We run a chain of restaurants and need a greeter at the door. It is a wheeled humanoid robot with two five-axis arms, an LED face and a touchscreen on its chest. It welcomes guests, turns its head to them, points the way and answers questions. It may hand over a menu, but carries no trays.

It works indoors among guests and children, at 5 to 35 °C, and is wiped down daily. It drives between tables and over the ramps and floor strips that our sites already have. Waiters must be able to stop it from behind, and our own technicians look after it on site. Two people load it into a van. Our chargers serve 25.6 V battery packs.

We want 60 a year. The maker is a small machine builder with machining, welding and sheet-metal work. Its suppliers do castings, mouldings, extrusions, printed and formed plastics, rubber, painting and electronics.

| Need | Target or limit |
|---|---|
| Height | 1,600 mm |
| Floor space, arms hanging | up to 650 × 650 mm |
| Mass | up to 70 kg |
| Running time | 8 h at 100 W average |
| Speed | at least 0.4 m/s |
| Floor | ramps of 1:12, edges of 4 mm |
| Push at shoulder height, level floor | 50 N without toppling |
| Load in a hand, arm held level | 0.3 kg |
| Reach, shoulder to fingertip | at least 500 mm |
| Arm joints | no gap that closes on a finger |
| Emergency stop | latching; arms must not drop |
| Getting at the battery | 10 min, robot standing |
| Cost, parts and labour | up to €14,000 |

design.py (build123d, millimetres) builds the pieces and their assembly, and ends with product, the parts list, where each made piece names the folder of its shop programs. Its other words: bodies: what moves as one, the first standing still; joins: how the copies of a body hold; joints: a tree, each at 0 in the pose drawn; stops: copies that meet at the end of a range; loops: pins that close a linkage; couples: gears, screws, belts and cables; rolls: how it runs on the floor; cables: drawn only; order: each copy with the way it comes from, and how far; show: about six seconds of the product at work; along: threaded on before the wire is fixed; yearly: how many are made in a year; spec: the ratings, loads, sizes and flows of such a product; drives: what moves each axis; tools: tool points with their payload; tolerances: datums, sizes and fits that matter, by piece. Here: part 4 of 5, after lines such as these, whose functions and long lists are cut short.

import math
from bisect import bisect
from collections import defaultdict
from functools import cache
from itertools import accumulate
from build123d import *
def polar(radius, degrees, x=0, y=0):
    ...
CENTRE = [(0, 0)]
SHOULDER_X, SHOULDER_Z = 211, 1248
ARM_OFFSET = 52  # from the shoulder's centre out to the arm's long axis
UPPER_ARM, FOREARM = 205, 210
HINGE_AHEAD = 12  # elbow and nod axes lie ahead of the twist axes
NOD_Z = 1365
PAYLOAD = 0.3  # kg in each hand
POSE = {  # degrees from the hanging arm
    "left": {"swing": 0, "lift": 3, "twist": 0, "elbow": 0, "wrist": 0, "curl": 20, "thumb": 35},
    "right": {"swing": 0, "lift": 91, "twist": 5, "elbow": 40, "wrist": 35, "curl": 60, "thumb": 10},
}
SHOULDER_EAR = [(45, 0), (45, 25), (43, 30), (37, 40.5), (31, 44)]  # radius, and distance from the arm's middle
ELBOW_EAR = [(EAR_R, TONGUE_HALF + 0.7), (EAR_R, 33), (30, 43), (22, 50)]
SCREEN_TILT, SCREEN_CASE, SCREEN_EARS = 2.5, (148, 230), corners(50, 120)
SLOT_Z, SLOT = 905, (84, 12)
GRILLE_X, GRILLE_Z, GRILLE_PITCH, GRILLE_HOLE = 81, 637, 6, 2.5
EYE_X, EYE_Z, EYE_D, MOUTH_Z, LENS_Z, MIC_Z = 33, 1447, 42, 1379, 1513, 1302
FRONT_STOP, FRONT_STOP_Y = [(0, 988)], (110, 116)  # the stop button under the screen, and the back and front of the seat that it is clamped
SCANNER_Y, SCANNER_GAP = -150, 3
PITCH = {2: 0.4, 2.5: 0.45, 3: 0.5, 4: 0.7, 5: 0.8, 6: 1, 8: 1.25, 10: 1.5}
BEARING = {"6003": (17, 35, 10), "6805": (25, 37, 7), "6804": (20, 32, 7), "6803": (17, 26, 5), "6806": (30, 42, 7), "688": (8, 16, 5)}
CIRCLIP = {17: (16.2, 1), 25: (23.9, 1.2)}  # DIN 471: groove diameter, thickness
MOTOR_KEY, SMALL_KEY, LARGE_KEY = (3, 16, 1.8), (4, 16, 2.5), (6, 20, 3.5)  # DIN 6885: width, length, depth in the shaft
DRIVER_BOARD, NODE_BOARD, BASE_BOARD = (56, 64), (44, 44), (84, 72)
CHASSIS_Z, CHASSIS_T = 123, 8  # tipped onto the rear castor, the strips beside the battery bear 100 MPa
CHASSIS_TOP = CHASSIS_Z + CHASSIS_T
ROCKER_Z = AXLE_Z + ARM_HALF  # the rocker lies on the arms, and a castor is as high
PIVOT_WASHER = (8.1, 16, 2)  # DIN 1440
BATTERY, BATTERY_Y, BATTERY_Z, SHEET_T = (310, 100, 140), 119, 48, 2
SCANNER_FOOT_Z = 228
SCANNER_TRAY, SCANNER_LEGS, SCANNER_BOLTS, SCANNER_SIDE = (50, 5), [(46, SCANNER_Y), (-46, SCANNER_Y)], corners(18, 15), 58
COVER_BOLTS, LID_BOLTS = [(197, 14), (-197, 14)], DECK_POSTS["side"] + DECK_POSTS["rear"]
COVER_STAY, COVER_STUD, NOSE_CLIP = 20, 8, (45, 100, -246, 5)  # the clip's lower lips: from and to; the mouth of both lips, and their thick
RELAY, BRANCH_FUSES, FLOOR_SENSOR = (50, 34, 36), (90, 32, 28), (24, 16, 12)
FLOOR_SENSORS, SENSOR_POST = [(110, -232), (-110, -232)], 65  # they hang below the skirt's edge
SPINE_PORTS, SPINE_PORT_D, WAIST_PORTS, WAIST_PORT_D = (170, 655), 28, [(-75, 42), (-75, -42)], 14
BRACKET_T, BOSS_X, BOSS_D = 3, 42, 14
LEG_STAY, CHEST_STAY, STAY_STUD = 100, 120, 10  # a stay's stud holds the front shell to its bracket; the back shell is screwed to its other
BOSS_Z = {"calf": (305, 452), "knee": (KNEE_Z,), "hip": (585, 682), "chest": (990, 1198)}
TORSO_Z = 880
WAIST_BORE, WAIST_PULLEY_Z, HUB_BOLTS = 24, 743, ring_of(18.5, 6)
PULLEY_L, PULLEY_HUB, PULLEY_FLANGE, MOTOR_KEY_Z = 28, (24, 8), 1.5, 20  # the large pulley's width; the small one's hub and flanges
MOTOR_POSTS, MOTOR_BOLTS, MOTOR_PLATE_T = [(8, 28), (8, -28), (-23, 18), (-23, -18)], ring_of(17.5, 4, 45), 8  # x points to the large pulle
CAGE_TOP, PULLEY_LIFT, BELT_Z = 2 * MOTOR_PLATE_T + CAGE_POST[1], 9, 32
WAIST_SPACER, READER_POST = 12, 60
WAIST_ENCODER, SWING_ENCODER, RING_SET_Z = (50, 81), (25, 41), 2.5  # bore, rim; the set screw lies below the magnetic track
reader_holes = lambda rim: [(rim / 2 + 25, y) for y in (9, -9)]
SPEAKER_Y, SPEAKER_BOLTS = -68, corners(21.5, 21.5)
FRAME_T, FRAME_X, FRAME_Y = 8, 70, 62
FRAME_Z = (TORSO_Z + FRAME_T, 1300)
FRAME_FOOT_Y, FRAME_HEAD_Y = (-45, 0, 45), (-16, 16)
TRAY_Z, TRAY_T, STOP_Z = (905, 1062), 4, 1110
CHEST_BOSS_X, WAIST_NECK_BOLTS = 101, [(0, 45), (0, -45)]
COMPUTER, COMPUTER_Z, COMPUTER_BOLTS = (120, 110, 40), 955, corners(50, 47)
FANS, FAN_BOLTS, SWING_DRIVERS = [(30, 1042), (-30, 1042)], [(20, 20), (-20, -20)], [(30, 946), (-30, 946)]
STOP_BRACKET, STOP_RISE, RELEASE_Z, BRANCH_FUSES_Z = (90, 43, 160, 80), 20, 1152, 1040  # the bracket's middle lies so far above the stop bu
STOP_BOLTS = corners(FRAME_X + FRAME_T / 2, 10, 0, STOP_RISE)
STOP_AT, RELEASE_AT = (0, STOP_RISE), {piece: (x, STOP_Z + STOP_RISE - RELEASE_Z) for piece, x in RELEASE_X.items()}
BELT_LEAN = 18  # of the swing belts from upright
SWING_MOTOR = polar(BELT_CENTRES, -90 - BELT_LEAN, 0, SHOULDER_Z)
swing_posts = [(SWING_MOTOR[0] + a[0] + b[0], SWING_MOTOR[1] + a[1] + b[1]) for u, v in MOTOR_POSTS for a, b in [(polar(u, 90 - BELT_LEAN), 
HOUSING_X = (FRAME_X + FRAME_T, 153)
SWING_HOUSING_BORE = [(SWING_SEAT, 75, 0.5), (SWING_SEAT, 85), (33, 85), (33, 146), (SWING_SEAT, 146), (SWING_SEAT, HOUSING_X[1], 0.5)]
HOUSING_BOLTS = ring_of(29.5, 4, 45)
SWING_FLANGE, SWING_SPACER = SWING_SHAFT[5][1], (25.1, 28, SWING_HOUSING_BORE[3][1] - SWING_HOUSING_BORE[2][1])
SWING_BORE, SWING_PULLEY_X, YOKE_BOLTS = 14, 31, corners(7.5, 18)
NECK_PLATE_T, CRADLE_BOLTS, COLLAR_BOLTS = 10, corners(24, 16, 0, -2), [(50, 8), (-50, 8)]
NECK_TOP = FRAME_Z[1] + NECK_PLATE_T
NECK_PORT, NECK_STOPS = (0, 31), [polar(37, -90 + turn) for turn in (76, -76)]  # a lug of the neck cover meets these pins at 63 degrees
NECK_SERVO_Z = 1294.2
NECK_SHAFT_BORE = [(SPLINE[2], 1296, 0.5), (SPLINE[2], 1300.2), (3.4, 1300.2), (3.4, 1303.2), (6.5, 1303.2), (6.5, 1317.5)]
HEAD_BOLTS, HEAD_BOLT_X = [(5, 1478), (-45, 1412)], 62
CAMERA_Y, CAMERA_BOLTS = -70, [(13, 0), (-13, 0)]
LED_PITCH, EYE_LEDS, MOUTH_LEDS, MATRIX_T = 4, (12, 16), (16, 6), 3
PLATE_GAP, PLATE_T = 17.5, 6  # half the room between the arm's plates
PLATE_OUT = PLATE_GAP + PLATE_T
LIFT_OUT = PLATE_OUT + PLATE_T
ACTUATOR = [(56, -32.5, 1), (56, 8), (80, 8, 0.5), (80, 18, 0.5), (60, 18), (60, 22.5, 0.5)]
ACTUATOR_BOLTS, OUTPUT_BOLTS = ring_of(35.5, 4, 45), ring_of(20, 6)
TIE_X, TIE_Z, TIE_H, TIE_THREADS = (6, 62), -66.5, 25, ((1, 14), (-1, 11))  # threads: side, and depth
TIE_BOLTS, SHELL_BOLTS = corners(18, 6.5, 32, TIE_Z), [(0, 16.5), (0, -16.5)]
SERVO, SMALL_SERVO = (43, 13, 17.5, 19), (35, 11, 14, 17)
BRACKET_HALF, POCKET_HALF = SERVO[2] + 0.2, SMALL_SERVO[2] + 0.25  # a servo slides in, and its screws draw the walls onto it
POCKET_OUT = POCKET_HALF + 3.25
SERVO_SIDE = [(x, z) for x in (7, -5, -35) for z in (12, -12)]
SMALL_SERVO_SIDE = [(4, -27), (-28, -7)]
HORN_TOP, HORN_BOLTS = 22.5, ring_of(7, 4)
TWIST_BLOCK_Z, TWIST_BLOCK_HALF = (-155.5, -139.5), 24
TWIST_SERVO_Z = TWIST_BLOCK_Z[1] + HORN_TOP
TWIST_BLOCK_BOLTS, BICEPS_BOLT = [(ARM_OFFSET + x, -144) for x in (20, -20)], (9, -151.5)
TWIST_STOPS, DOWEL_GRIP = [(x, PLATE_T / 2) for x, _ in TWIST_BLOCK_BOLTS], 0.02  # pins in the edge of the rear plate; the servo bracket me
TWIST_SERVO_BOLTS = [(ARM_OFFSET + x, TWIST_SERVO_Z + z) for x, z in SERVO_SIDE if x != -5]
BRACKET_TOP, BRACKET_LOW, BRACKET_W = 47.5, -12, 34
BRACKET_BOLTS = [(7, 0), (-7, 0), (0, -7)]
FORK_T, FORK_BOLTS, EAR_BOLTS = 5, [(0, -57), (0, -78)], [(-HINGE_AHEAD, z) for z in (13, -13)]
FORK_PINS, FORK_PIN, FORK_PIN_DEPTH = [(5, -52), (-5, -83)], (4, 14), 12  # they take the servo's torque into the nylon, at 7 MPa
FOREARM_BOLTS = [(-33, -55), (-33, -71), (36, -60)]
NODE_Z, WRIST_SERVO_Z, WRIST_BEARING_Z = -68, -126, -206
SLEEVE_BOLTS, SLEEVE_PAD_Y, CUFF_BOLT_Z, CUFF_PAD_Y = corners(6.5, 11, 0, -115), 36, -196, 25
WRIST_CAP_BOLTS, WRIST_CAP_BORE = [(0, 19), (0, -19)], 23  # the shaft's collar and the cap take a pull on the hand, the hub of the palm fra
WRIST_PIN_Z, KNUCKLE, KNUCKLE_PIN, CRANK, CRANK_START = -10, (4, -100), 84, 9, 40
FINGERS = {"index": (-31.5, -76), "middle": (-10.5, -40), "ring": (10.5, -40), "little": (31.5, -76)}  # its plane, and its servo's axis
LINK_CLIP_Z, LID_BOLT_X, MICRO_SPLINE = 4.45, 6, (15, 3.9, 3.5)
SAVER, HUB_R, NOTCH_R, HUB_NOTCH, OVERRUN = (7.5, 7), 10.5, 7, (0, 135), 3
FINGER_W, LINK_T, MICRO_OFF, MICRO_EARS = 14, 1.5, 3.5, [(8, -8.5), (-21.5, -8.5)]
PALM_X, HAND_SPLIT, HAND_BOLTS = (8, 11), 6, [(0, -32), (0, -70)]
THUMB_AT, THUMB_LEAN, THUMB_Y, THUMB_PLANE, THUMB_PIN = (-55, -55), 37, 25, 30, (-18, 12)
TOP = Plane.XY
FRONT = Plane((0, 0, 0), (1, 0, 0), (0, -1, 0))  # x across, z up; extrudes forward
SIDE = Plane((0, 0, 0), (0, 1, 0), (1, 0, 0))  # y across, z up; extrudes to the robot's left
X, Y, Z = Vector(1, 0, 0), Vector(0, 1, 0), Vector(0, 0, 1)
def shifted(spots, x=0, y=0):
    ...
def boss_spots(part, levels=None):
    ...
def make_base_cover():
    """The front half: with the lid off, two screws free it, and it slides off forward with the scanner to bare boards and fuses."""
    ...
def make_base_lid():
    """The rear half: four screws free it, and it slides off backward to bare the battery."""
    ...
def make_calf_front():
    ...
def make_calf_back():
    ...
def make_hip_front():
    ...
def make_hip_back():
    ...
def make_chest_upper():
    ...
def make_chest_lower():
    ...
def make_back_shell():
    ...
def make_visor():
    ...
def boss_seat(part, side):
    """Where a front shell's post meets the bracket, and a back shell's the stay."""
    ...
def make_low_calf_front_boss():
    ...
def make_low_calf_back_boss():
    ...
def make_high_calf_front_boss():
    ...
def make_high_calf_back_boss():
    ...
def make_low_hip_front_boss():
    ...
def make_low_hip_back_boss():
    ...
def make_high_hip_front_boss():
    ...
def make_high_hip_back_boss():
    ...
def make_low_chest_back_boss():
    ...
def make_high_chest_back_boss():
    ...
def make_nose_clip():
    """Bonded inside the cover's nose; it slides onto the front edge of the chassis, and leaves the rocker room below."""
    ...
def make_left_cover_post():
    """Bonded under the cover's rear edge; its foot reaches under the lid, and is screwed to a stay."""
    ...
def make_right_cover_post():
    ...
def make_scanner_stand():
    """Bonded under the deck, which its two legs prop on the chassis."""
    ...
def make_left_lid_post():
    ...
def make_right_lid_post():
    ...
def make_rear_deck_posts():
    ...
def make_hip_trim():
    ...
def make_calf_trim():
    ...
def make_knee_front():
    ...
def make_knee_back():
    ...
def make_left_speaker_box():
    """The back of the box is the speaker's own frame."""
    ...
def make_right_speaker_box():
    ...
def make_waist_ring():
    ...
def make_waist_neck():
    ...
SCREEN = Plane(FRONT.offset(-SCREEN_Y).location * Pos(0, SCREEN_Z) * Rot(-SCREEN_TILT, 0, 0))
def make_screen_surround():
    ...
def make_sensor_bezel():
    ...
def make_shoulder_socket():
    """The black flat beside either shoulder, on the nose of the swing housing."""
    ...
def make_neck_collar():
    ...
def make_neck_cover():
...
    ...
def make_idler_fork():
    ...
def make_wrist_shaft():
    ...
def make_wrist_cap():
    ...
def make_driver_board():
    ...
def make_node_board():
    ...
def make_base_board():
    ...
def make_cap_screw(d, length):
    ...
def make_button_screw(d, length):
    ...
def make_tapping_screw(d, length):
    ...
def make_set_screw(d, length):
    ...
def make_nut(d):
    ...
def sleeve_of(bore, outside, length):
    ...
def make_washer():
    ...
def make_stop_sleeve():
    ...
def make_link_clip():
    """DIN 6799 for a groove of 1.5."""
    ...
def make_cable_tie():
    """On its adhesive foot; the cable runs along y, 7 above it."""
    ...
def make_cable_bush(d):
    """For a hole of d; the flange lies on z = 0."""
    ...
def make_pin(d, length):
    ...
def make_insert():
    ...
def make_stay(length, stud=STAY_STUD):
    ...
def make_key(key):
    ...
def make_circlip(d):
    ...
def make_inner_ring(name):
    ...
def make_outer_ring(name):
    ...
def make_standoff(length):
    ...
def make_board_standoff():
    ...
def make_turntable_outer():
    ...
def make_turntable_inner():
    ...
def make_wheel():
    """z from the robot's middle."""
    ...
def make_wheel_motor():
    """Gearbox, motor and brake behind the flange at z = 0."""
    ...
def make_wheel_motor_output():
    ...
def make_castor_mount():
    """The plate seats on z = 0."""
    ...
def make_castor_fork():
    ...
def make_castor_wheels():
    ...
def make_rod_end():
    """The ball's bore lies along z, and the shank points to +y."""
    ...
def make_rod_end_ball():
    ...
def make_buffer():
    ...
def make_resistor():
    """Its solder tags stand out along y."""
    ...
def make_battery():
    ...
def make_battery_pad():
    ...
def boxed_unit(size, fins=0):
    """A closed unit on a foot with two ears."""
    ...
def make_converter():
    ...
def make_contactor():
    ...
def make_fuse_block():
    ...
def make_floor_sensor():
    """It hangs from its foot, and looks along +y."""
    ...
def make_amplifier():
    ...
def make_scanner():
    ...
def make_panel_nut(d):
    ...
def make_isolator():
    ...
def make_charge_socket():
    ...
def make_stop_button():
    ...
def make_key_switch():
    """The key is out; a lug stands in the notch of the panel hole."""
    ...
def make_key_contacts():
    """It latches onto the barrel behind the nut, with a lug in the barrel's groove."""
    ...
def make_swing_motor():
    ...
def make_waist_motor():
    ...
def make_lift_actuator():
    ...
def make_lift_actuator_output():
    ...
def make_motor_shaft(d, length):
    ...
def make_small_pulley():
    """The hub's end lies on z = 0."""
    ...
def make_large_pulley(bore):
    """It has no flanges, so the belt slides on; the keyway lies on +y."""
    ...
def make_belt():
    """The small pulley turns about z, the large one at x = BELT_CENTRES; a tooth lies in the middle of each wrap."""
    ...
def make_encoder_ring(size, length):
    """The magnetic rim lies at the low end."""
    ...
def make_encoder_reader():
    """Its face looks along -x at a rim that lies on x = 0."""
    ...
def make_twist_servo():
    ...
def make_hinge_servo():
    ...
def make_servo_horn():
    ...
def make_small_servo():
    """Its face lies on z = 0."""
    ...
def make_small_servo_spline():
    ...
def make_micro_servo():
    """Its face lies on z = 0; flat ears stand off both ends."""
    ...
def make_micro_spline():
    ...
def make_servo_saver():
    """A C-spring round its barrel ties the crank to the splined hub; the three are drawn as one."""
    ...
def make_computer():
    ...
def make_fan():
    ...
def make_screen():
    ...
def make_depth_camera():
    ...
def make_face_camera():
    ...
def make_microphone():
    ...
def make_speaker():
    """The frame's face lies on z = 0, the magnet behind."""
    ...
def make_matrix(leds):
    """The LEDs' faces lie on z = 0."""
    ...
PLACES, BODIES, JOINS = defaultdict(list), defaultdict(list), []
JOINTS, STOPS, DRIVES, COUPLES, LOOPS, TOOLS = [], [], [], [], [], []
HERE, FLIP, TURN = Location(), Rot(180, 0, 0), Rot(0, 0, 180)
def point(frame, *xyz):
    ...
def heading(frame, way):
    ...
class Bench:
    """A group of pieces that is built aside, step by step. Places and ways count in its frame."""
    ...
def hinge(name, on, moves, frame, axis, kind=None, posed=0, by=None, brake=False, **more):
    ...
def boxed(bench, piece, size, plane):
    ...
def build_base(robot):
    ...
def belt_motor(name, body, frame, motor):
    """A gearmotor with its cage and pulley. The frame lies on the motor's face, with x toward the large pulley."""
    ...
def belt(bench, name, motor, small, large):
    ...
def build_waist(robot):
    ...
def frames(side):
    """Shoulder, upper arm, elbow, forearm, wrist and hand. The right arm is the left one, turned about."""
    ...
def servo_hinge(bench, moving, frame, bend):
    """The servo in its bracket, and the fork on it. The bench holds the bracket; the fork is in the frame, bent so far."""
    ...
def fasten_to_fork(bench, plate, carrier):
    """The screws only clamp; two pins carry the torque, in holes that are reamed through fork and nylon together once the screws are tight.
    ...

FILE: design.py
def both_sides(bench, screw, spots, half, plane, middle=0):
    for way in (1, -1):
        bench.row(screw, spots, middle + way * half, plane, way)


def digit_servo(joint, hand, knuckle, reach, out, kind, angle):
    """Servo and saver of the digit with this knuckle; gives their bench, and the saver's frame."""
    bench, crank = Bench(f"{joint} servo", hand, knuckle * Plane((0, -out * MICRO_OFF, reach), -Z, Y * out).location), f"{joint} crank"
    turn = -out * (270 + CRANK_START - angle)
    pair, saver = bench.unit("Micro servo", "Micro spline", HERE, crank, turn=turn), bench.on(crank, bench.frame * Rot(0, 0, turn))
    saver.put("Servo saver", HERE, Z, 6)
    saver.row("Cap screw M2x8", CENTRE, SAVER[1])
    hinge(joint, hand, crank, knuckle * Pos(0, 0, reach), Y, kind, angle, pair)
    return bench, saver.frame


def link_digit(bench, joint, piece, saver, reach, out, angle, pin_way):
    """The link and the digit; the bench lies at its knuckle."""
    (dx, dz), knuckle = polar(CRANK, 180 + CRANK_START - angle), bench.frame
    bench.put("Short link" if reach == SHORT_REACH else "Long link", Plane((dx, LINK_T / 2, reach / 2 + dz), Z, -Y).location, [Y * out * 3.2, X * -20], body=f"{joint} link")
    bench.on(f"{joint} crank", saver).put("Link clip", Pos(CRANK, 0, LINK_CLIP_Z), Z, 3)
    digit_ = bench.put(piece, Rot(0, angle, 0), -Z, 25, joint)
    bench.put("Finger pin", Pos(dx, 6, dz) * FRONT.location, Y * pin_way, 20, joint, press=digit_)
    hinge(f"{joint} link", f"{joint} crank", f"{joint} link", knuckle * Pos(dx, 0, reach + dz), Y)
    hinge(f"{joint} knuckle", bench.body, joint, knuckle, Y)
    LOOPS.append({"between": [f"{joint} link", joint], "at": point(knuckle, dx, 0, dz), "axis": heading(knuckle, Y)})


def build_hand(side):
    pose, frame, name, mirrored = POSE[side], frames(side)[5], f"{side} hand", 1 if side == "left" else -1
    bench, savers = Bench(name, name, frame), {}
    palm = bench.put("Palm frame")
    fingers = sorted([(f"{side} {finger}", mirrored * y, z - KNUCKLE[1]) for finger, (y, z) in FINGERS.items()], key=lambda finger: abs(finger[1]))
    for joint, y, reach in fingers:
        out = servo_side(y)
        servo, savers[joint] = digit_servo(joint, name, frame * Pos(KNUCKLE[0], y, KNUCKLE[1]), reach, out, "curl", pose["curl"])
        bench.take(servo, -X, 20)
        bench.on(frame=servo.frame).row("Tapping screw 2.2x6.5", MICRO_EARS, -out * 0.5, FRONT, -out)
    for joint, y, reach in fingers:
        link_digit(bench.on(frame=frame * Pos(KNUCKLE[0], y, KNUCKLE[1])), joint, "Finger", savers[joint], reach, servo_side(y), pose["curl"], math.copysign(1, y))
    bench.put("Knuckle pin", Pos(KNUCKLE[0], KNUCKLE_PIN / 2, KNUCKLE[1]) * FRONT.location, Y, 90, press=palm)
    TOOLS.append({"on": palm, "at": point(frame, -20, 0, KNUCKLE[1]), "payload_kg": PAYLOAD})

    shell, joint, knuckle = Bench(f"{side} palm", name, frame), f"{side} thumb", frame * thumb_knuckle(mirrored)
    base, fork = shell.put(f"{side.title()} palm"), shell.on(frame=knuckle)
    servo, saver = digit_servo(joint, name, knuckle, SHORT_REACH, mirrored, "thumb", pose["thumb"])
    link_digit(servo.on(frame=knuckle), joint, "Thumb", saver, SHORT_REACH, mirrored, pose["thumb"], mirrored)
    fork.take(servo, X, 45)
    fork.put("Pin 3x30", Plane((0, mirrored * THUMB_PIN[0], 0), X, Y * mirrored).location, Y * mirrored, 35, press=base)
    shell.put(f"{side.title()} thumb lid", HERE, -THUMB.y_dir, 30)
    shell.on(frame=servo.frame).row("Tapping screw 2.2x13", MICRO_EARS, mirrored * LID_BOLT_X, FRONT, mirrored, 30)
    return bench, shell, palm


def build_forearm(side, arm, horn_fork):
    pose, (_, _, elbow, frame, wrist, _), s = POSE[side], frames(side), 1 if side == "left" else -1
    name, hand = f"{side} forearm", f"{side} hand"
    bench = Bench(name, name, frame)
    carrier = bench.put("Wrist carrier")
    pair = bench.unit("Small servo", "Small servo spline", Plane((0, 0, WRIST_SERVO_Z), -Y, -Z).location, hand, Y, 60, 90 - s * pose["wrist"])
    both_sides(bench, "Button screw M2.5x8", [(-x, WRIST_SERVO_Z - z) for x, z in SMALL_SERVO_SIDE], POCKET_OUT, SIDE)
    spindle = Bench(f"{side} wrist shaft", name, frame)
    shaft = spindle.on(hand, wrist).put("Wrist shaft")
    JOINS.append([spindle.bearing("6803", Pos(0, 0, WRIST_BEARING_Z), -Z, carrier, hand, 30), shaft, "press"])
    bench.take(spindle, -Z, 90)
    bench.put("Wrist cap", Pos(0, 0, WRIST_BEARING_Z - LINK_T), -Z, 25)
    bench.row("Tapping screw 2.9x9.5", WRIST_CAP_BOLTS, WRIST_BEARING_Z - LINK_T, way=-1)
    bench.node_board(NODE_Z, -X)
    hinge(f"{side} wrist", name, hand, frame * Pos(0, 0, -FOREARM), Z * s, "wrist", pose["wrist"], pair)

    arm = arm.on(name, frame)
    arm.take(bench, -Z, 60)
    fasten_to_fork(arm, horn_fork, carrier)
    arm.put("Sleeve", HERE, -Z, 160)
    arm.row("Tapping screw 2.9x9.5", SLEEVE_BOLTS, SLEEVE_PAD_Y + 2.5, FRONT)
    arm.row("Tapping screw 2.9x9.5", [(0, CUFF_BOLT_Z)], CUFF_PAD_Y + 2.5, FRONT)
    halves = {way: arm.put(f"{side.title()} forearm {half}", HERE, X * way, 60) for half, way in (("outer", s), ("inner", -s))}
    arm.row("Tapping screw 2.9x9.5", FOREARM_BOLTS, -s * 3, SIDE, -s)
    both_sides(arm, "Cap screw M3x8", EAR_BOLTS, HORN_TOP + FORK_T + 3.5, SIDE)
    for way, turn in ((1, HERE), (-1, TURN)):
        arm.put("Elbow cap", Pos(0, -HINGE_AHEAD) * turn * SIDE.location * Pos(0, 0, ELBOW_EAR[-1][1]), X * way, 12, snap=halves[way])

    fingers, shell, palm = build_hand(side)
    arm = arm.on(hand, fingers.frame)
    arm.take(fingers, -Z, 30)
    arm.put("Wrist pin", Pos(0, 12, WRIST_PIN_Z) * FRONT.location, Y, 30, press=palm)
    arm.take(shell, -X, 50)
    arm.put("Hand back", HERE, X, 30)
    arm.row("Tapping screw 2.9x16", HAND_BOLTS, PALM_X[1] + 2.5, SIDE)


def build_shoulder(side):
    """Housing, bearings, shaft and drum are pressed together on the bench, through the inner rings and their spacer."""
    shoulder, root = frames(side)[0], f"{side} shoulder"
    axis, lift = shoulder * Pos(-SHOULDER_X) * SIDE.location, POSE[side]["lift"]
    drum = Bench(f"{side} drum", root, shoulder)
    drum.put("Shoulder yoke")
    pair = drum.unit("Lift actuator", "Lift actuator output", FRONT.location, f"{side} upper arm", -Y, 60, lift)
    drum.row("Cap screw M4x16", ACTUATOR_BOLTS, ACTUATOR[3][1], FRONT)
    shaft = drum.on(frame=axis).put("Swing shaft", HERE, -Z, 10)
    drum.on(frame=axis).row("Button screw M5x16", YOKE_BOLTS, SWING_FLANGE, way=-1)
    hand = HERE if side == "left" else TURN
    bench = Bench(root, "torso", hand * Pos(0, 0, SHOULDER_Z) * SIDE.location)
    housing = bench.put("Swing housing")
    JOINS.append([bench.bearing("6805", Pos(0, 0, HOUSING_X[1] - BEARING["6805"][2]), Z, housing, root), shaft, "press"])
    bench.put("Swing spacer", Pos(0, 0, SWING_HOUSING_BORE[2][1]), -Z, 80, root)
    bench.bearing("6805", Pos(0, 0, HOUSING_X[0]), -Z, housing, root)
    bench.on(frame=hand).put("Shoulder socket", HERE, X, 60, glue=housing)
    bench.take(drum, Z, 140)
    hinge(f"{side} lift", root, f"{side} upper arm", shoulder, -Y, "lift", lift, pair, True)
    return bench, axis

def build_arm(side, torso):
    """The arm is built on the bench, and comes off again at the six screws of the actuator's flange and one plug."""
    pose, (_, upper, elbow, forearm, _, _), s = POSE[side], frames(side), 1 if side == "left" else -1
    name, twist = f"{side} upper arm", f"{side} elbow"
    block, axis = Bench(f"{side} twist", name, upper), Pos(ARM_OFFSET)
    turning, bracket = block.on(twist, elbow * Pos(0, 0, UPPER_ARM)), block.on(twist, elbow)
    seat = block.put("Twist block", axis)
    block.spindle("Twist shaft", turning, "6804", [axis * Pos(0, 0, z) for z in (TWIST_BLOCK_Z[0], TWIST_BLOCK_Z[1] - BEARING["6804"][2])], -Z, seat, 25)
    servo = block.unit("Twist servo", "Servo horn", axis * Pos(0, 0, TWIST_SERVO_Z) * FLIP, twist, Z, 10, -s * pose["twist"])
    bracket.put("Servo bracket", HERE, -Z, 10)
    bracket.row("Button screw M3x25", BRACKET_BOLTS, BRACKET_TOP - SHEET_T, way=-1)

    arm, lid = Bench(f"{side} arm", name, upper), Bench(f"{side} arm plate", name, upper)
    plates = [bench.put("Arm plate", FRONT.location * Pos(0, 0, z)) for bench, z in ((arm, -PLATE_OUT), (lid, PLATE_GAP))]
    bench, rear = (arm, plates[0]) if side == "left" else (lid, plates[1])
    bench.step([bench.copy("Twist pin", Pos(x, s * (PLATE_GAP + y), TWIST_BLOCK_Z[0] - 5), press=rear) for x, y in TWIST_STOPS], -Z, 10)
    arm.put("Arm tie", HERE, -Y, 10)
    arm.row("Button screw M5x16", TIE_BOLTS, -PLATE_OUT, FRONT, -1)
    arm.take(block, -Y, 10)
    arm.take(lid, -Y, 10)
    arm.put("Lift plate", FRONT.location * Pos(0, 0, PLATE_OUT), -Y, 10)
    arm.row("Button screw M5x25", TIE_BOLTS, LIFT_OUT, FRONT)
    both_sides(arm, "Button screw M4x12", TWIST_BLOCK_BOLTS, PLATE_OUT, FRONT)
    both_sides(arm, "Button screw M2.5x10", TWIST_SERVO_BOLTS, PLATE_OUT, FRONT)

    joint, legs = arm.on(twist, elbow), BRACKET_HALF + SHEET_T
    bend, horn_fork = servo_hinge(joint, f"{side} forearm", forearm, pose["elbow"])
    both_sides(joint, "Button screw M2.5x6", [(x, -along) for along, x in SERVO_SIDE if along < -10], legs, FRONT, HINGE_AHEAD)
    for piece, way in (("Elbow front", -Y), ("Elbow back", Y)):
        joint.put(piece, HERE, way, 50)
    both_sides(joint, "Button screw M2.5x10", TONGUE_BOLTS, legs + 3.5, FRONT, HINGE_AHEAD)
    build_forearm(side, arm, horn_fork)

    fitted = torso.on(name, upper)
    fitted.take(arm, -Y, 60)
    fitted.row("Cap screw M4x12", OUTPUT_BOLTS, LIFT_OUT, FRONT)
    for half, way, turn in (("front", -1, HERE), ("back", 1, TURN)):
        shell = fitted.put(f"Biceps {half}", HERE, Y * way, 60)
        if half == "front":
            fitted.row("Button screw M3x8", SHELL_BOLTS, LIFT_OUT + 3, FRONT, travel=22)
        for z, seat in ((BICEPS_BOLT[1], ARM_OFFSET + TWIST_BLOCK_HALF), (TIE_Z, TIE_X[1])):
            fitted.row("Cap screw M3x8", [(way * BICEPS_BOLT[0], z)], seat + 3, SIDE, travel=30)
        fitted.put("Shoulder cap", turn * FRONT.location * Pos(0, 0, SHOULDER_EAR[-1][1]), Y * way, 12, snap=shell)
    hinge(f"{side} twist", name, twist, elbow, Z * s, "twist", pose["twist"], servo)
    hinge(f"{side} elbow", twist, f"{side} forearm", elbow * Pos(0, -HINGE_AHEAD), -X, "elbow", pose["elbow"], bend)


NOD = Pos(0, 0, NOD_Z) * Rot(0, 180, 0)  # the nod joint is an elbow, upside down


def build_neck(torso):
    bench = Bench("neck", "torso")
    top = bench.put("Neck plate", Pos(0, 0, FRAME_Z[1]))
    ring = bench.bearing("6806", Pos(0, 0, NECK_TOP - BEARING["6806"][2]), Z, top, "neck", 10)
    bench.step([bench.copy("Pin 5x12", Pos(*spot, NECK_TOP + 2.7 - 12), press=top) for spot in NECK_STOPS], Z, 12)
    bench.bushes(WAIST_PORT_D, [NECK_PORT], NECK_TOP, TOP, top)
    neck = bench.on("neck")
    shaft = neck.put("Neck shaft", HERE, Z, 20, press=ring)
    cradle = Bench("neck servo", "torso")
    cradle.put("Neck cradle")
    pair = cradle.unit("Small servo", "Small servo spline", Pos(0, 0, NECK_SERVO_Z) * Rot(0, 0, 90), "neck", -Y, 60, -90)
    both_sides(cradle, "Button screw M2.5x8", [(x, NECK_SERVO_Z + z) for x, z in SMALL_SERVO_SIDE], POCKET_OUT, SIDE)
    bench.take(cradle, -Z, 10)
    bench.row("Tapping screw 2.9x19", CRADLE_BOLTS, NECK_TOP)
    neck.row("Cap screw M3x8", CENTRE, NECK_SHAFT_BORE[3][1], travel=25)
    torso.take(bench, Z, 50)
    torso.row("Button screw M4x16", frame_bolts(FRAME_HEAD_Y), NECK_TOP)
    torso.put("Neck collar", HERE, Z, 40)
    torso.row("Cap screw M3x10", COLLAR_BOLTS, NECK_TOP + 3)
    neck = torso.on("neck")
    neck.put("Neck cover", HERE, Z, 30, glue=shaft)
    neck.on(frame=NOD).put("Servo bracket", HERE, -Z, 30)
    neck.on(frame=NOD).row("Button screw M3x8", BRACKET_BOLTS, BRACKET_TOP - SHEET_T, way=-1)
    hinge("neck", "torso", "neck", Pos(0, 0, NECK_TOP), Z, "neck", by=pair)
    pair, horn_fork = servo_hinge(neck.on(frame=NOD), "head", NOD, 0)
    both_sides(neck.on(frame=NOD), "Button screw M2.5x6", TONGUE_BOLTS, BRACKET_HALF + SHEET_T, FRONT, HINGE_AHEAD)
    hinge("nod", "neck", "head", Pos(0, -HINGE_AHEAD, NOD_Z), X, "nod", by=pair)
    return horn_fork


def build_head(robot, horn_fork):
    face, head = Bench("face", "head"), robot.on("head")
    frame = face.put("Face frame")
    for plane, leds in matrices():
        face.put("Eye" if leds is EYE_LEDS else "Mouth", plane.location, [plane.z_dir * -8, Y * 30, X * math.copysign(70, plane.origin.X)], glue=frame)
    face.put("Face camera", FRONT.location * Pos(0, LENS_Z, -CAMERA_Y), -Y, 30)
    face.row("Tapping screw 2.2x6.5", shifted(CAMERA_BOLTS, 0, LENS_Z), 1.6 - CAMERA_Y, FRONT)
    face.node_board(NOD_Z - NODE_Z, X)
    head.take(face, Z, 150)
    fasten_to_fork(head.on(frame=NOD), horn_fork, frame)
    halves = [head.put(piece, HERE, way, 110) for piece, way in (("Head left", X), ("Head right", -X))]
    both_sides(head, "Tapping screw 2.9x9.5", HEAD_BOLTS, HEAD_BOLT_X + 2.5, SIDE)
    head.put("Visor", HERE, -Y, 60, glue=frame)
    head.put("Crown", HERE, Vector(0, -0.6, 0.8), 40, glue=halves[0])


def build_torso(robot):
    frame, torso = Bench("torso frame", "torso"), robot.on("torso")
    floor = frame.put("Torso base", Pos(0, 0, TORSO_Z))
    frame.put("Cable tie", Pos(0, 31, FRAME_Z[0]), Z, 10, glue=floor)
    frame.put("Waist neck", HERE, -Z, 10)
    frame.row("Tapping screw 2.9x16", WAIST_NECK_BOLTS, FRAME_Z[0])
    sides = {"left": HERE, "right": TURN}
    frame.step([frame.copy("Side plate", hand * SIDE.location * Pos(0, 0, FRAME_X)) for hand in sides.values()], Z, 10)
    frame.row("Cap screw M4x16", frame_bolts(FRAME_FOOT_Y), TORSO_Z, way=-1)
    frame.step([frame.copy("Chest bracket", FRONT.location * Pos(0, z, FRAME_Y)) for z in BOSS_Z["chest"]], -Y, 10)
    frame.row("Cap screw M4x10", frame_bolts(BOSS_Z["chest"]), FRAME_Y + BRACKET_T, FRONT)
    torso.take(frame, Z, 40)
    torso.row("Cap screw M6x20", HUB_BOLTS, FRAME_Z[0])

    shafts = {}
    for side, hand in sides.items():
        shoulder, shafts[side] = build_shoulder(side)
        torso.on(frame=shoulder.frame).take(shoulder, Z, 60)
        torso.on(frame=shoulder.frame).row("Cap screw M5x16", HOUSING_BOLTS, FRAME_X, way=-1)
        boxed(torso, "Branch fuses", BRANCH_FUSES, Plane(hand * SIDE.location * Pos(0, BRANCH_FUSES_Z, HOUSING_X[0])))
    for side, hand in sides.items():
        root, axis, turning = f"{side} shoulder", torso.on(frame=hand * Pos(0, 0, SHOULDER_Z) * SIDE.location), shafts[side]
        axis.put("Encoder reader", Pos(SWING_ENCODER[1] / 2, 0, FRAME_X - 8), -Z, 10)
        axis.row("Button screw M4x16", reader_holes(SWING_ENCODER[1]), FRAME_X - 8, way=-1)
        place = hand * SIDE.location * Pos(*SWING_MOTOR, FRAME_X - CAGE_TOP) * Rot(0, 0, 90 - BELT_LEAN)
        motor, pair, small = belt_motor(f"{side} swing", "torso", place, "Swing motor")
        axis.take(motor, -X, 100)
        torso.on(frame=hand).row("Cap screw M4x25", swing_posts, HOUSING_X[0], SIDE)
        swing = torso.on(root, turning)
        ring = swing.on(frame=turning * Pos(0, 0, SWING_PULLEY_X + PULLEY_L) * Rot(0, 0, 90))
        ring.put("Swing encoder ring", HERE, -Z, 55)
        ring.row("Set screw M3x5", [(0, RING_SET_Z)], SWING_ENCODER[0] / 2 + 5, SIDE, travel=12)
        swing.put("Large key", Pos(0, 12.5 - LARGE_KEY[2], SWING_PULLEY_X + PULLEY_L / 2), Y, 10)
        large = swing.put("Swing pulley", Pos(0, 0, SWING_PULLEY_X), -Z, 35)
        swing.put("Circlip 25", Pos(0, 0, SWING_PULLEY_X - CIRCLIP[25][1]), -Z, 10)
        belt(torso, f"{side} swing", motor, small, large)
        hinge(f"{side} swing", "torso", root, frames(side)[0], -X if side == "left" else X, "swing", POSE[side]["swing"], pair, True)
        build_arm(side, torso)

    tray, back = Bench("computer tray", "torso"), -FRAME_Y - TRAY_T
    sheet = tray.put("Computer tray", FRONT.location * Pos(0, 0, back))
    tray.step([tray.copy("Cable tie", FRONT.location * Pos(x, 1020, back) * FLIP, glue=sheet) for x in (66, -66)], Y, 10)
    tray.step([tray.copy("Fan", FRONT.location * Pos(*spot, back) * FLIP) for spot in FANS], Y, 10)
    tray.row("Cap screw M4x12", [hole for spot in FANS for hole in shifted(FAN_BOLTS, *spot)], -FRAME_Y, FRONT)
    tray.put("Computer", FRONT.location * Pos(0, COMPUTER_Z, -FRAME_Y), -Y, 10)
    tray.row("Button screw M3x10", shifted(COMPUTER_BOLTS, 0, COMPUTER_Z), back, FRONT, -1)
    for spot in SWING_DRIVERS:
        tray.board("Driver board", DRIVER_BOARD, Plane(FRONT.location * Pos(*spot, back) * FLIP * (HERE if spot[0] > 0 else TURN)))
    torso.take(tray, Y, 50)
    torso.row("Cap screw M4x12", frame_bolts(TRAY_Z), back, FRONT, -1)
    plane = Plane((0, FRAME_Y, STOP_Z + STOP_RISE), X, Y)
    stop = Bench("stop button", "torso", plane.location)
    stop.put("Stop bracket")
    for piece, spot in {"Stop button": STOP_AT, **RELEASE_AT}.items():
        stop.put(piece, Pos(*spot, STOP_BRACKET[1]), Z, 55)
        stop.put("Panel nut 22", Pos(*spot, STOP_BRACKET[1] - SHEET_T), -Z, 55)
        if piece in RELEASE_AT:
            stop.put(f"{piece} contacts", Pos(*spot, STOP_BRACKET[1]), -Z, 55)
    torso.take(stop, Y, 20)
    torso.row("Cap screw M4x10", STOP_BOLTS, SHEET_T, plane)
    return build_neck(torso)


def stays(bench, part):
    length = CHEST_STAY if part == "chest" else LEG_STAY
    bench.row(f"Stay {length}", boss_spots(part), boss_seat(part, -1) - BRACKET_T, FRONT, -1, STAY_STUD + 2)


def back_screws(bench, part):
    bench.row("Cap screw M4x10", boss_spots(part), boss_seat(part, 1) - 3, FRONT, -1, 55)


def leg_cover(part, half, way):
    cover = Bench(f"{part} {half}", "base")
    shell = cover.put(f"{part.title()} {half}")
    bosses = cover.step([cover.copy(f"{level} {part} {half} boss", glue=shell) for level in ("Low", "High")], -way, 160)
    if half == "front":
        for boss, z in zip(bosses, BOSS_Z[part]):
            cover.inserts(boss_spots(part, [z]), boss_seat(part, -1), boss)
        cover.put(f"{part.title()} trim", HERE, way, 20, glue=shell)
    if (part, half) == ("hip", "front"):
        for piece, x in (("Left speaker box", GRILLE_X), ("Right speaker box", -GRILLE_X)):
            cover.put(piece, HERE, Y, 110, glue=shell)
            cover.put("Speaker", FRONT.location * Pos(x, GRILLE_Z, -SPEAKER_Y), Y, 70)
            cover.row("Tapping screw 2.9x9.5", shifted(SPEAKER_BOLTS, x, GRILLE_Z), -SPEAKER_Y - 1.5, FRONT, -1)
    return cover


def close_base(robot):
    """Both halves slide on under the calf, so they come off with the robot standing and all its shells on."""
    cover, lid = Bench("base cover", "base"), Bench("base lid", "base")
    shell = cover.put("Base cover")
    cover.step([cover.copy(piece, glue=shell) for piece in ("Scanner stand", "Left cover post", "Right cover post")], -Z, 220)
    cover.put("Nose clip", HERE, Y, 30, glue=shell)
    cover.put("Scanner", Pos(0, SCANNER_Y, SCANNER_FOOT_Z), Z, 50)
    cover.row("Cap screw M3x10", shifted(SCANNER_BOLTS, 0, SCANNER_Y), SCANNER_FOOT_Z - SCANNER_TRAY[1], way=-1)
    robot.take(cover, -Y, 320)
    robot.row("Cap screw M4x10", COVER_BOLTS, CHASSIS_TOP + COVER_STAY + 4, travel=25)
    shell = lid.put("Base lid")
    lid.step([lid.copy(piece, glue=shell) for piece in ("Left lid post", "Right lid post", "Rear deck posts")], -Z, 220)
    robot.take(lid, Y, 320)
    robot.row("Cap screw M4x10", LID_BOLTS, CHASSIS_TOP + 4, travel=130)


def build_covers(robot):
    """Each front shell is held by its stays, so that a back shell comes off by itself."""
    robot.take(leg_cover("calf", "front", -Y), -Y, 170)
    stays(robot, "calf")
    knee = Bench("knee front", "base")
    knee.inserts(boss_spots("knee"), boss_seat("knee", -1), knee.put("Knee front"))
    robot.take(knee, [Z * 12, Y * -130])
    stays(robot, "knee")
    robot.put("Knee back", HERE, Y, 130)
    back_screws(robot, "knee")
    robot.take(leg_cover("calf", "back", Y), Y, 170)
    back_screws(robot, "calf")
    robot.take(leg_cover("hip", "front", -Y), -Y, 170)
    stays(robot, "hip")
    robot.take(leg_cover("hip", "back", Y), Y, 170)
    back_screws(robot, "hip")

    front, back, torso = Bench("chest", "torso"), Bench("back", "torso"), robot.on("torso")
    surround = front.put("Screen surround")
    front.inserts(boss_spots("chest"), boss_seat("chest", -1), surround)
    front.put("Screen", SCREEN.location, -SCREEN.z_dir, 40)
    front.row("Tapping screw 2.2x6.5", SCREEN_EARS, -12.5, SCREEN, -1)
    upper, lower = [front.put(piece, HERE, -Y, 120, glue=surround) for piece in ("Chest upper", "Chest lower")]
    front.put("Sensor bezel", HERE, Y, 110, glue=lower)
    front.put("Depth camera", FRONT.location * Pos(0, SLOT_Z, 88), Y, 40)
    front.row("Tapping screw 2.2x6.5", [(x, SLOT_Z) for x in (50, -50)], 86.5, FRONT, -1)
    front.put("Microphone", FRONT.location * Pos(0, MIC_Z, 81), Y, 15, glue=upper)
    front.put("Stop button", FRONT.location * Pos(*FRONT_STOP[0], FRONT_STOP_Y[1]), -Y, 55)
    front.put("Panel nut 22", FRONT.location * Pos(*FRONT_STOP[0], FRONT_STOP_Y[0]), Y, 55)
    torso.take(front, -Y, 130)
    stays(torso, "chest")
    shell = back.put("Back shell")
    back.step([back.copy(f"{level} chest back boss", glue=shell) for level in ("Low", "High")], -Y, 130)
    torso.take(back, Y, 200)
    back_screws(torso, "chest")


ROBOT = Bench("robot", "base")
WHEELS = build_base(ROBOT)
build_waist(ROBOT)
HEAD_FORK = build_torso(ROBOT)
build_covers(ROBOT)
build_head(ROBOT, HEAD_FORK)
close_base(ROBOT)


def copies(name, piece):
    return [place * piece for place in PLACES[name]]


if __name__ == "__main__":
    assembly = Compound(children=[
        *copies("Chassis", make_chassis()),  # Chassis
        *copies("Rocker", make_rocker()),  # Rocker
        *copies("Rod end", make_rod_end()),  # Rod end
        *copies("Rod end ball", make_rod_end_ball()),  # Rod end ball
        *copies("Pivot washer", sleeve_of(*PIVOT_WASHER)),  # Pivot washer
        *copies("Buffer", make_buffer()),  # Buffer
        *copies("Castor spacer", sleeve_of(5.3, 10, CHASSIS_Z - ROCKER_Z)),  # Castor spacer
        *copies("Wheel housing", make_wheel_housing()),  # Wheel housing
        *copies("Wheel axle", make_wheel_axle()),  # Wheel axle
        *copies("Wheel motor", make_wheel_motor()),  # Wheel motor
        *copies("Wheel motor output", make_wheel_motor_output()),  # Wheel motor output
        *copies("Wheel", make_wheel()),  # Wheel
        *copies("Hub cap", make_hub_cap()),  # Hub cap
        *copies("Front castor wheels", make_castor_wheels()),  # Front castor wheels
        *copies("Rear castor wheels", make_castor_wheels()),  # Rear castor wheels
        *copies("Front castor mount", make_castor_mount()),  # Front castor mount
        *copies("Rear castor mount", make_castor_mount()),  # Rear castor mount
        *copies("Front castor fork", make_castor_fork()),  # Front castor fork
        *copies("Rear castor fork", make_castor_fork()),  # Rear castor fork
        *copies("Spine", make_spine()),  # Spine
        *copies("Spine foot", make_spine_foot()),  # Spine foot
        *copies("Spine head", make_spine_head()),  # Spine head
        *copies("Cover bracket", make_cover_bracket()),  # Cover bracket
        *copies("Spine pad", make_spine_pad()),  # Spine pad
        *copies("Battery tray", make_battery_tray()),  # Battery tray
        *copies("Battery", make_battery()),  # Battery
        *copies("Battery strap", make_battery_strap()),  # Battery strap
        *copies("Battery pad", make_battery_pad()),  # Battery pad
        *copies("Converter", make_converter()),  # Converter
        *copies("Contactor", make_contactor()),  # Contactor
        *copies("Relay", boxed_unit(RELAY)),  # Relay
        *copies("Resistor", make_resistor()),  # Resistor
        *copies("Branch fuses", boxed_unit(BRANCH_FUSES)),  # Branch fuses
        *copies("Floor sensor", make_floor_sensor()),  # Floor sensor
        *copies("Driver board", make_driver_board()),  # Driver board
        *copies("Base board", make_base_board()),  # Base board
        *copies("Scanner stand", make_scanner_stand()),  # Scanner stand
        *copies("Scanner", make_scanner()),  # Scanner
        *copies("Base cover", make_base_cover()),  # Base cover
        *copies("Base lid", make_base_lid()),  # Base lid
        *copies("Nose clip", make_nose_clip()),  # Nose clip
        *copies("Left cover post", make_left_cover_post()),  # Left cover post
        *copies("Right cover post", make_right_cover_post()),  # Right cover post
        *copies("Left lid post", make_left_lid_post()),  # Left lid post
        *copies("Right lid post", make_right_lid_post()),  # Right lid post
        *copies("Rear deck posts", make_rear_deck_posts()),  # Rear deck posts
        *copies("Fuse block", make_fuse_block()),  # Fuse block
        *copies("Power panel", make_power_panel()),  # Power panel
        *copies("Isolator", make_isolator()),  # Isolator
        *copies("Charge socket", make_charge_socket()),  # Charge socket
        *copies("Waist plate", make_waist_plate()),  # Waist plate
        *copies("Amplifier", make_amplifier()),  # Amplifier
        *copies("Turntable outer", make_turntable_outer()),  # Turntable outer
        *copies("Turntable inner", make_turntable_inner()),  # Turntable inner
        *copies("Stop sleeve", make_stop_sleeve()),  # Stop sleeve
        *copies("Waist hub", make_waist_hub()),  # Waist hub
        *copies("Waist stop", make_waist_stop()),  # Waist stop
        *copies("Waist pulley", make_large_pulley(50)),  # Waist pulley
        *copies("Waist encoder ring", make_encoder_ring(WAIST_ENCODER, 12)),  # Waist encoder ring
        *copies("Motor plate", make_motor_plate()),  # Motor plate
        *copies("Waist motor", make_waist_motor()),  # Waist motor
        *copies("Waist motor shaft", make_motor_shaft(10, 30)),  # Waist motor shaft
        *copies("Pinion shaft", make_pinion_shaft()),  # Pinion shaft
        *copies("Small pulley", make_small_pulley()),  # Small pulley
        *copies("Cage post", make_cage_post()),  # Cage post
        *copies("Motor spacer", sleeve_of(4.3, 10, WAIST_SPACER)),  # Motor spacer
        *copies("Belt", make_belt()),  # Belt
        *copies("Encoder reader", make_encoder_reader()),  # Encoder reader
        *copies("Waist ring", make_waist_ring()),  # Waist ring
        *copies("Torso base", make_torso_base()),  # Torso base
        *copies("Cable tie", make_cable_tie()),  # Cable tie
        *copies("Waist neck", make_waist_neck()),  # Waist neck
        *copies("Side plate", make_side_plate()),  # Side plate
        *copies("Chest bracket", make_chest_bracket()),  # Chest bracket
        *copies("Swing housing", make_swing_housing()),  # Swing housing
        *copies("Shoulder socket", make_shoulder_socket()),  # Shoulder socket
        *copies("Swing motor", make_swing_motor()),  # Swing motor
        *copies("Swing motor shaft", make_motor_shaft(10, 30)),  # Swing motor shaft
        *copies("Shoulder yoke", make_shoulder_yoke()),  # Shoulder yoke
        *copies("Lift actuator", make_lift_actuator()),  # Lift actuator
        *copies("Lift actuator output", make_lift_actuator_output()),  # Lift actuator output
        *copies("Swing spacer", sleeve_of(*SWING_SPACER)),  # Swing spacer
        *copies("Twist block", make_twist_block()),  # Twist block
        *copies("Twist shaft", make_twist_shaft()),  # Twist shaft
        *copies("Twist servo", make_twist_servo()),  # Twist servo
        *copies("Servo horn", make_servo_horn()),  # Servo horn
        *copies("Servo bracket", make_servo_bracket()),  # Servo bracket
        *copies("Arm plate", make_arm_plate()),  # Arm plate
        *copies("Arm tie", make_arm_tie()),  # Arm tie
        *copies("Lift plate", make_lift_plate()),  # Lift plate
        *copies("Twist pin", make_pin(3, 12)),  # Twist pin
        *copies("Hinge servo", make_hinge_servo()),  # Hinge servo
        *copies("Idler fork", make_idler_fork()),  # Idler fork
        *copies("Horn fork", make_horn_fork()),  # Horn fork
        *copies("Elbow front", make_elbow_front()),  # Elbow front
        *copies("Elbow back", make_elbow_back()),  # Elbow back
        *copies("Wrist carrier", make_wrist_carrier()),  # Wrist carrier
        *copies("Small servo", make_small_servo()),  # Small servo
        *copies("Small servo spline", make_small_servo_spline()),  # Small servo spline
        *copies("Wrist shaft", make_wrist_shaft()),  # Wrist shaft
        *copies("Wrist cap", make_wrist_cap()),  # Wrist cap
        *copies("Node board", make_node_board()),  # Node board
        *copies("Sleeve", make_sleeve()),  # Sleeve
        *copies("Left forearm outer", make_left_forearm_outer()),  # Left forearm outer
        *copies("Left forearm inner", make_left_forearm_inner()),  # Left forearm inner
        *copies("Elbow cap", make_elbow_cap()),  # Elbow cap
        *copies("Palm frame", make_palm_frame()),  # Palm frame
        *copies("Micro servo", make_micro_servo()),  # Micro servo
        *copies("Micro spline", make_micro_spline()),  # Micro spline
        *copies("Servo saver", make_servo_saver()),  # Servo saver
        *copies("Long link", make_long_link()),  # Long link
        *copies("Link clip", make_link_clip()),  # Link clip
        *copies("Finger", make_finger()),  # Finger
        *copies("Finger pin", make_pin(2, 12)),  # Finger pin
        *copies("Short link", make_short_link()),  # Short link
        *copies("Knuckle pin", make_pin(3, KNUCKLE_PIN)),  # Knuckle pin
        *copies("Left palm", make_left_palm()),  # Left palm
        *copies("Left thumb lid", make_left_thumb_lid()),  # Left thumb lid
        *copies("Thumb", make_thumb()),  # Thumb
        *copies("Wrist pin", make_pin(3, 24)),  # Wrist pin
        *copies("Hand back", make_hand_back()),  # Hand back
        *copies("Biceps front", make_biceps_front()),  # Biceps front
        *copies("Shoulder cap", make_shoulder_cap()),  # Shoulder cap
        *copies("Biceps back", make_biceps_back()),  # Biceps back
        *copies("Swing shaft", make_swing_shaft()),  # Swing shaft
        *copies("Swing encoder ring", make_encoder_ring(SWING_ENCODER, HOUSING_X[0] - SWING_PULLEY_X - PULLEY_L)),  # Swing encoder ring
        *copies("Swing pulley", make_large_pulley(25)),  # Swing pulley
        *copies("Right forearm outer", make_right_forearm_outer()),  # Right forearm outer
        *copies("Right forearm inner", make_right_forearm_inner()),  # Right forearm inner
        *copies("Right palm", make_right_palm()),  # Right palm
        *copies("Right thumb lid", make_right_thumb_lid()),  # Right thumb lid
        *copies("Computer tray", make_computer_tray()),  # Computer tray
        *copies("Fan", make_fan()),  # Fan
        *copies("Computer", make_computer()),  # Computer
        *copies("Stop bracket", make_stop_bracket()),  # Stop bracket
        *copies("Stop button", make_stop_button()),  # Stop button
        *copies("Wheel key", make_key_switch()),  # Wheel key
        *copies("Wheel key contacts", make_key_contacts()),  # Wheel key contacts
        *copies("Arm key", make_key_switch()),  # Arm key
        *copies("Arm key contacts", make_key_contacts()),  # Arm key contacts
        *copies("Neck plate", make_neck_plate()),  # Neck plate
        *copies("Neck cradle", make_neck_cradle()),  # Neck cradle
        *copies("Neck shaft", make_neck_shaft()),  # Neck shaft
        *copies("Neck collar", make_neck_collar()),  # Neck collar
        *copies("Neck cover", make_neck_cover()),  # Neck cover
        *copies("Calf front", make_calf_front()),  # Calf front
        *copies("Low calf front boss", make_low_calf_front_boss()),  # Low calf front boss
        *copies("High calf front boss", make_high_calf_front_boss()),  # High calf front boss
        *copies("Calf trim", make_calf_trim()),  # Calf trim
        *copies("Knee front", make_knee_front()),  # Knee front
        *copies("Knee back", make_knee_back()),  # Knee back
        *copies("Calf back", make_calf_back()),  # Calf back
        *copies("Low calf back boss", make_low_calf_back_boss()),  # Low calf back boss
        *copies("High calf back boss", make_high_calf_back_boss()),  # High calf back boss
        *copies("Hip front", make_hip_front()),  # Hip front
        *copies("Low hip front boss", make_low_hip_front_boss()),  # Low hip front boss
        *copies("High hip front boss", make_high_hip_front_boss()),  # High hip front boss
        *copies("Hip trim", make_hip_trim()),  # Hip trim
        *copies("Left speaker box", make_left_speaker_box()),  # Left speaker box
        *copies("Speaker", make_speaker()),  # Speaker
        *copies("Right speaker box", make_right_speaker_box()),  # Right speaker box
        *copies("Hip back", make_hip_back()),  # Hip back
        *copies("Low hip back boss", make_low_hip_back_boss()),  # Low hip back boss

        *copies("High hip back boss", make_high_hip_back_boss()),  # High hip back boss
        *copies("Screen surround", make_screen_surround()),  # Screen surround
        *copies("Screen", make_screen()),  # Screen
        *copies("Chest upper", make_chest_upper()),  # Chest upper
        *copies("Chest lower", make_chest_lower()),  # Chest lower
        *copies("Sensor bezel", make_sensor_bezel()),  # Sensor bezel
        *copies("Depth camera", make_depth_camera()),  # Depth camera
        *copies("Microphone", make_microphone()),  # Microphone
        *copies("Back shell", make_back_shell()),  # Back shell
        *copies("Low chest back boss", make_low_chest_back_boss()),  # Low chest back boss
        *copies("High chest back boss", make_high_chest_back_boss()),  # High chest back boss
        *copies("Face frame", make_face_frame()),  # Face frame
        *copies("Eye", make_matrix(EYE_LEDS)),  # Eye
        *copies("Mouth", make_matrix(MOUTH_LEDS)),  # Mouth
        *copies("Face camera", make_face_camera()),  # Face camera
        *copies("Head left", make_head_left()),  # Head left
        *copies("Head right", make_head_right()),  # Head right
        *copies("Visor", make_visor()),  # Visor
        *copies("Crown", make_crown()),  # Crown
        *copies("Board standoff", make_board_standoff()),  # Board standoff
        *copies("Button screw M2.5x6", make_button_screw(2.5, 6)),  # Button screw M2.5x6
        *copies("Button screw M2.5x8", make_button_screw(2.5, 8)),  # Button screw M2.5x8
        *copies("Button screw M2.5x10", make_button_screw(2.5, 10)),  # Button screw M2.5x10
        *copies("Button screw M3x5", make_button_screw(3, 5)),  # Button screw M3x5
        *copies("Button screw M3x8", make_button_screw(3, 8)),  # Button screw M3x8
        *copies("Button screw M3x10", make_button_screw(3, 10)),  # Button screw M3x10
        *copies("Button screw M3x25", make_button_screw(3, 25)),  # Button screw M3x25
        *copies("Button screw M4x12", make_button_screw(4, 12)),  # Button screw M4x12
        *copies("Button screw M4x16", make_button_screw(4, 16)),  # Button screw M4x16
        *copies("Button screw M5x16", make_button_screw(5, 16)),  # Button screw M5x16
        *copies("Button screw M5x20", make_button_screw(5, 20)),  # Button screw M5x20
        *copies("Button screw M5x25", make_button_screw(5, 25)),  # Button screw M5x25
        *copies("Cable bush 14", make_cable_bush(14)),  # Cable bush 14
        *copies("Cable bush 22", make_cable_bush(22)),  # Cable bush 22
        *copies("Cable bush 28", make_cable_bush(28)),  # Cable bush 28
        *copies("Cap screw M2x8", make_cap_screw(2, 8)),  # Cap screw M2x8
        *copies("Cap screw M3x8", make_cap_screw(3, 8)),  # Cap screw M3x8
        *copies("Cap screw M3x10", make_cap_screw(3, 10)),  # Cap screw M3x10
        *copies("Cap screw M4x6", make_cap_screw(4, 6)),  # Cap screw M4x6
        *copies("Cap screw M4x8", make_cap_screw(4, 8)),  # Cap screw M4x8
        *copies("Cap screw M4x10", make_cap_screw(4, 10)),  # Cap screw M4x10
        *copies("Cap screw M4x12", make_cap_screw(4, 12)),  # Cap screw M4x12
        *copies("Cap screw M4x14", make_cap_screw(4, 14)),  # Cap screw M4x14
        *copies("Cap screw M4x16", make_cap_screw(4, 16)),  # Cap screw M4x16
        *copies("Cap screw M4x25", make_cap_screw(4, 25)),  # Cap screw M4x25
        *copies("Cap screw M4x35", make_cap_screw(4, 35)),  # Cap screw M4x35
        *copies("Cap screw M5x8", make_cap_screw(5, 8)),  # Cap screw M5x8
        *copies("Cap screw M5x10", make_cap_screw(5, 10)),  # Cap screw M5x10
        *copies("Cap screw M5x16", make_cap_screw(5, 16)),  # Cap screw M5x16
        *copies("Cap screw M5x20", make_cap_screw(5, 20)),  # Cap screw M5x20
        *copies("Cap screw M5x35", make_cap_screw(5, 35)),  # Cap screw M5x35
        *copies("Cap screw M5x45", make_cap_screw(5, 45)),  # Cap screw M5x45
        *copies("Cap screw M6x20", make_cap_screw(6, 20)),  # Cap screw M6x20
        *copies("Cap screw M8x25", make_cap_screw(8, 25)),  # Cap screw M8x25
        *copies("Cap screw M8x30", make_cap_screw(8, 30)),  # Cap screw M8x30
        *copies("Circlip 17", make_circlip(17)),  # Circlip 17
        *copies("Circlip 25", make_circlip(25)),  # Circlip 25
        *copies("Hub washer", make_washer()),  # Hub washer
        *copies("Insert", make_insert()),  # Insert
        *copies("Inner ring 688", make_inner_ring("688")),  # Inner ring 688
        *copies("Inner ring 6003", make_inner_ring("6003")),  # Inner ring 6003
        *copies("Inner ring 6803", make_inner_ring("6803")),  # Inner ring 6803
        *copies("Inner ring 6804", make_inner_ring("6804")),  # Inner ring 6804
        *copies("Inner ring 6805", make_inner_ring("6805")),  # Inner ring 6805
        *copies("Inner ring 6806", make_inner_ring("6806")),  # Inner ring 6806
        *copies("Large key", make_key(LARGE_KEY)),  # Large key
        *copies("Motor key", make_key(MOTOR_KEY)),  # Motor key
        *copies("Nut M5", make_nut(5)),  # Nut M5
        *copies("Nut M8", make_nut(8)),  # Nut M8
        *copies("Nut M10", make_nut(10)),  # Nut M10
        *copies("Outer ring 688", make_outer_ring("688")),  # Outer ring 688
        *copies("Outer ring 6003", make_outer_ring("6003")),  # Outer ring 6003
        *copies("Outer ring 6803", make_outer_ring("6803")),  # Outer ring 6803
        *copies("Outer ring 6804", make_outer_ring("6804")),  # Outer ring 6804
        *copies("Outer ring 6805", make_outer_ring("6805")),  # Outer ring 6805
        *copies("Outer ring 6806", make_outer_ring("6806")),  # Outer ring 6806
        *copies("Panel nut 16", make_panel_nut(16)),  # Panel nut 16
        *copies("Panel nut 22", make_panel_nut(22)),  # Panel nut 22
        *copies("Pin 3x30", make_pin(3, THUMB_PIN[1] - THUMB_PIN[0])),  # Pin 3x30
        *copies("Pin 4x14", make_pin(*FORK_PIN)),  # Pin 4x14
        *copies("Pin 5x12", make_pin(5, 12)),  # Pin 5x12
        *copies("Post 60", make_standoff(60)),  # Post 60
        *copies("Post 65", make_standoff(SENSOR_POST)),  # Post 65
        *copies("Stay 20", make_stay(COVER_STAY, COVER_STUD)),  # Stay 20
        *copies("Set screw M3x5", make_set_screw(3, 5)),  # Set screw M3x5
        *copies("Small key", make_key(SMALL_KEY)),  # Small key
        *copies("Stay 100", make_stay(LEG_STAY)),  # Stay 100
        *copies("Stay 120", make_stay(CHEST_STAY)),  # Stay 120
        *copies("Tapping screw 2.2x6.5", make_tapping_screw(2.2, 6.5)),  # Tapping screw 2.2x6.5
        *copies("Tapping screw 2.2x13", make_tapping_screw(2.2, 13)),  # Tapping screw 2.2x13
        *copies("Tapping screw 2.9x9.5", make_tapping_screw(2.9, 9.5)),  # Tapping screw 2.9x9.5
        *copies("Tapping screw 2.9x16", make_tapping_screw(2.9, 16)),  # Tapping screw 2.9x16
        *copies("Tapping screw 2.9x19", make_tapping_screw(2.9, 19)),  # Tapping screw 2.9x19
        *copies("Tapping screw 4.2x16", make_tapping_screw(4.2, 16)),  # Tapping screw 4.2x16
    ])

# ---------------------------------------------------------------- the product
WHITE, BLUE, BLACK = "white paint", "#3c96e6 paint", "black paint"


def made(material, finish, names, **more):
    return {name: {"folder": name.lower().replace(" ", "_"), "material": material, "finish": finish, **more} for name in names.split(", ")}


def threads(d, spots, start, end, plane=TOP, male=False, pitch=None):
    return [{"male": male, "d": d, "pitch": pitch or PITCH[d], "from": point(plane.location, *spot, start), "to": point(plane.location, *spot, end)} for spot in spots]


def bought(what, material, finish, **grams):
    """One unit: each of its pieces with its grams, and its threads if it has any."""
    return {name.replace("_", " "): {"bought": what, "material": material, "finish": finish, **dict(zip(("grams", "threads"), given if isinstance(given, tuple) else (given,)))} for name, given in grams.items()}


def standard(name):
    kind, _, size = name.rpartition(" ")
    norm = {"Cap screw": "ISO4762", "Button screw": "ISO7380", "Set screw": "ISO4026", "Tapping screw": "TAPPING", "Nut": "ISO7040", "Pin": "ISO2338", "Outer ring": "BEARING", "Inner ring": "BEARING"}
    return {"bought": f"{norm[kind]} {size}"} if kind in norm else None


def side_threads(spots, half):
    return threads(2.5, spots, half, half - 6, FRONT) + threads(2.5, spots, -half, 6 - half, FRONT)


STEEL, ALLOY = "mild steel S235", "aluminium 6061-T6"
RING_THREAD = lambda size: threads(3, [(0, RING_SET_Z)], size[0] / 2, size[1] / 2, SIDE)
HORN_THREADS = threads(3, HORN_BOLTS, HORN_TOP, HORN_TOP - 6.5)
KEY_THREAD = threads(22, CENTRE, -2, -12, male=True, pitch=1.5)
CASTOR, ROD_END = "twin swivel castor 60 mm, 80 kg, 98 high, plate 50 x 50", "rod end ISO 12240-4 K, female M8, lined, 10 kN"
# Every screw in a metal thread goes in with medium thread lock, which is not drawn
PIECES = {
    **made("ABS", WHITE, "Base cover, Base lid, Calf front, Calf back, Hip front, Hip back, Chest upper, Chest lower, Back shell"),
    **made("resin", "#101418 clear", "Visor"),
    **made("PA12", WHITE, "Knee front, Knee back, Sensor bezel, Waist neck, Neck collar, Head left, Head right, Biceps front, Biceps back, Shoulder cap, Elbow front, Elbow back, Elbow cap, Sleeve, Hand back"),
    **made("PA12", WHITE, "Left forearm outer, Left forearm inner, Right forearm outer, Right forearm inner, Left palm, Right palm, Left thumb lid, Right thumb lid"),
    **made("PA12", BLUE, "Waist ring, Hip trim, Calf trim, Crown, Hub cap"),
    **made("PA12", BLACK, "Screen surround, Face frame, Shoulder socket, Neck cover, Palm frame, Finger, Thumb"),
    **made("PA12", "white plastic", "Nose clip, Scanner stand, Left cover post, Right cover post, Left lid post, Right lid post, Rear deck posts, Left speaker box, Right speaker box, Wrist carrier, Neck cradle, Low chest back boss, High chest back boss"),
    **made("PA12", "white plastic", ", ".join(f"{level} {part} {half} boss" for level in ("Low", "High") for part in ("calf", "hip") for half in ("front", "back"))),
    **made(STEEL, "zinc steel", "Chassis, Spine, Spine foot, Spine head, Spine pad, Cover bracket, Waist plate, Waist stop, Lift plate"),
    **made("structural steel S355", "zinc steel", "Servo bracket"),
    **made("steel DC01", "zinc steel", "Battery tray, Battery strap, Power panel, Stop bracket"),
    **made(ALLOY, "aluminium", "Rocker, Wheel housing, Waist hub, Motor plate, Cage post, Torso base, Side plate, Chest bracket, Computer tray, Neck plate, Neck shaft, Arm plate, Arm tie, Twist block, Twist shaft, Horn fork, Idler fork, Wrist shaft"),
    **made(ALLOY, "black anodised aluminium", "Swing housing, Shoulder yoke"),
    **made("steel C45", "blackened steel", "Wheel axle, Swing shaft, Pinion shaft"),
    **made("stainless steel 304", "stainless steel", "Short link, Long link, Wrist cap"),
    **made("FR4", "green plastic", "Driver board, Node board, Base board"),
    **{name: standard(name) for name in PLACES if standard(name)},
    **bought("brushless planetary gear motor 24 V 60 W 50:1, hollow output 12, power-off brake, Hall sensors", "steel", "black paint", Wheel_motor=1850, Wheel_motor_output=35),
    **bought("brushless planetary gear motor 42 mm 24 V 30 W 50:1, Hall sensors", "steel", "black paint", Waist_motor=(680, threads(4, MOTOR_BOLTS, 0, -8)), Waist_motor_shaft=25),
    **bought("brushless planetary gear motor 42 mm 24 V 40 W 50:1, power-off brake, Hall sensors", "steel", "black paint", Swing_motor=(880, threads(4, MOTOR_BOLTS, 0, -8)), Swing_motor_shaft=25),
    **bought("joint actuator 80 x 56, 24 V 60 W: brushless motor, strain wave gear 100:1, crossed roller output, power-off brake with release input, absolute encoder, RS-485 driver", "aluminium", "black anodised aluminium",
             Lift_actuator=690, Lift_actuator_output=(110, threads(4, OUTPUT_BOLTS, PLATE_OUT, PLATE_OUT - 8))),
    **bought("brushless bus servo 12 V, 3.5 N m rated, 10.6 N m stall, RS-485, magnetic encoder", "aluminium", "black plastic", Twist_servo=(155, side_threads(SERVO_SIDE, SERVO[2])), Hinge_servo=(160, side_threads(SERVO_SIDE, SERVO[2])), Servo_horn=(8, HORN_THREADS)),
    **bought("brushless bus servo 12 V, 1.5 N m rated, 4.4 N m stall, RS-485, magnetic encoder", "aluminium", "black plastic", Small_servo=(98, side_threads(SMALL_SERVO_SIDE, SMALL_SERVO[2])), Small_servo_spline=(2, threads(3, CENTRE, 6, -1))),
    **bought("slim metal-gear micro servo 6 V, 0.4 N m stall, three-core flat lead", "aluminium", "black plastic", Micro_servo=8, Micro_spline=(0.5, threads(2, CENTRE, 3.5, -2))),
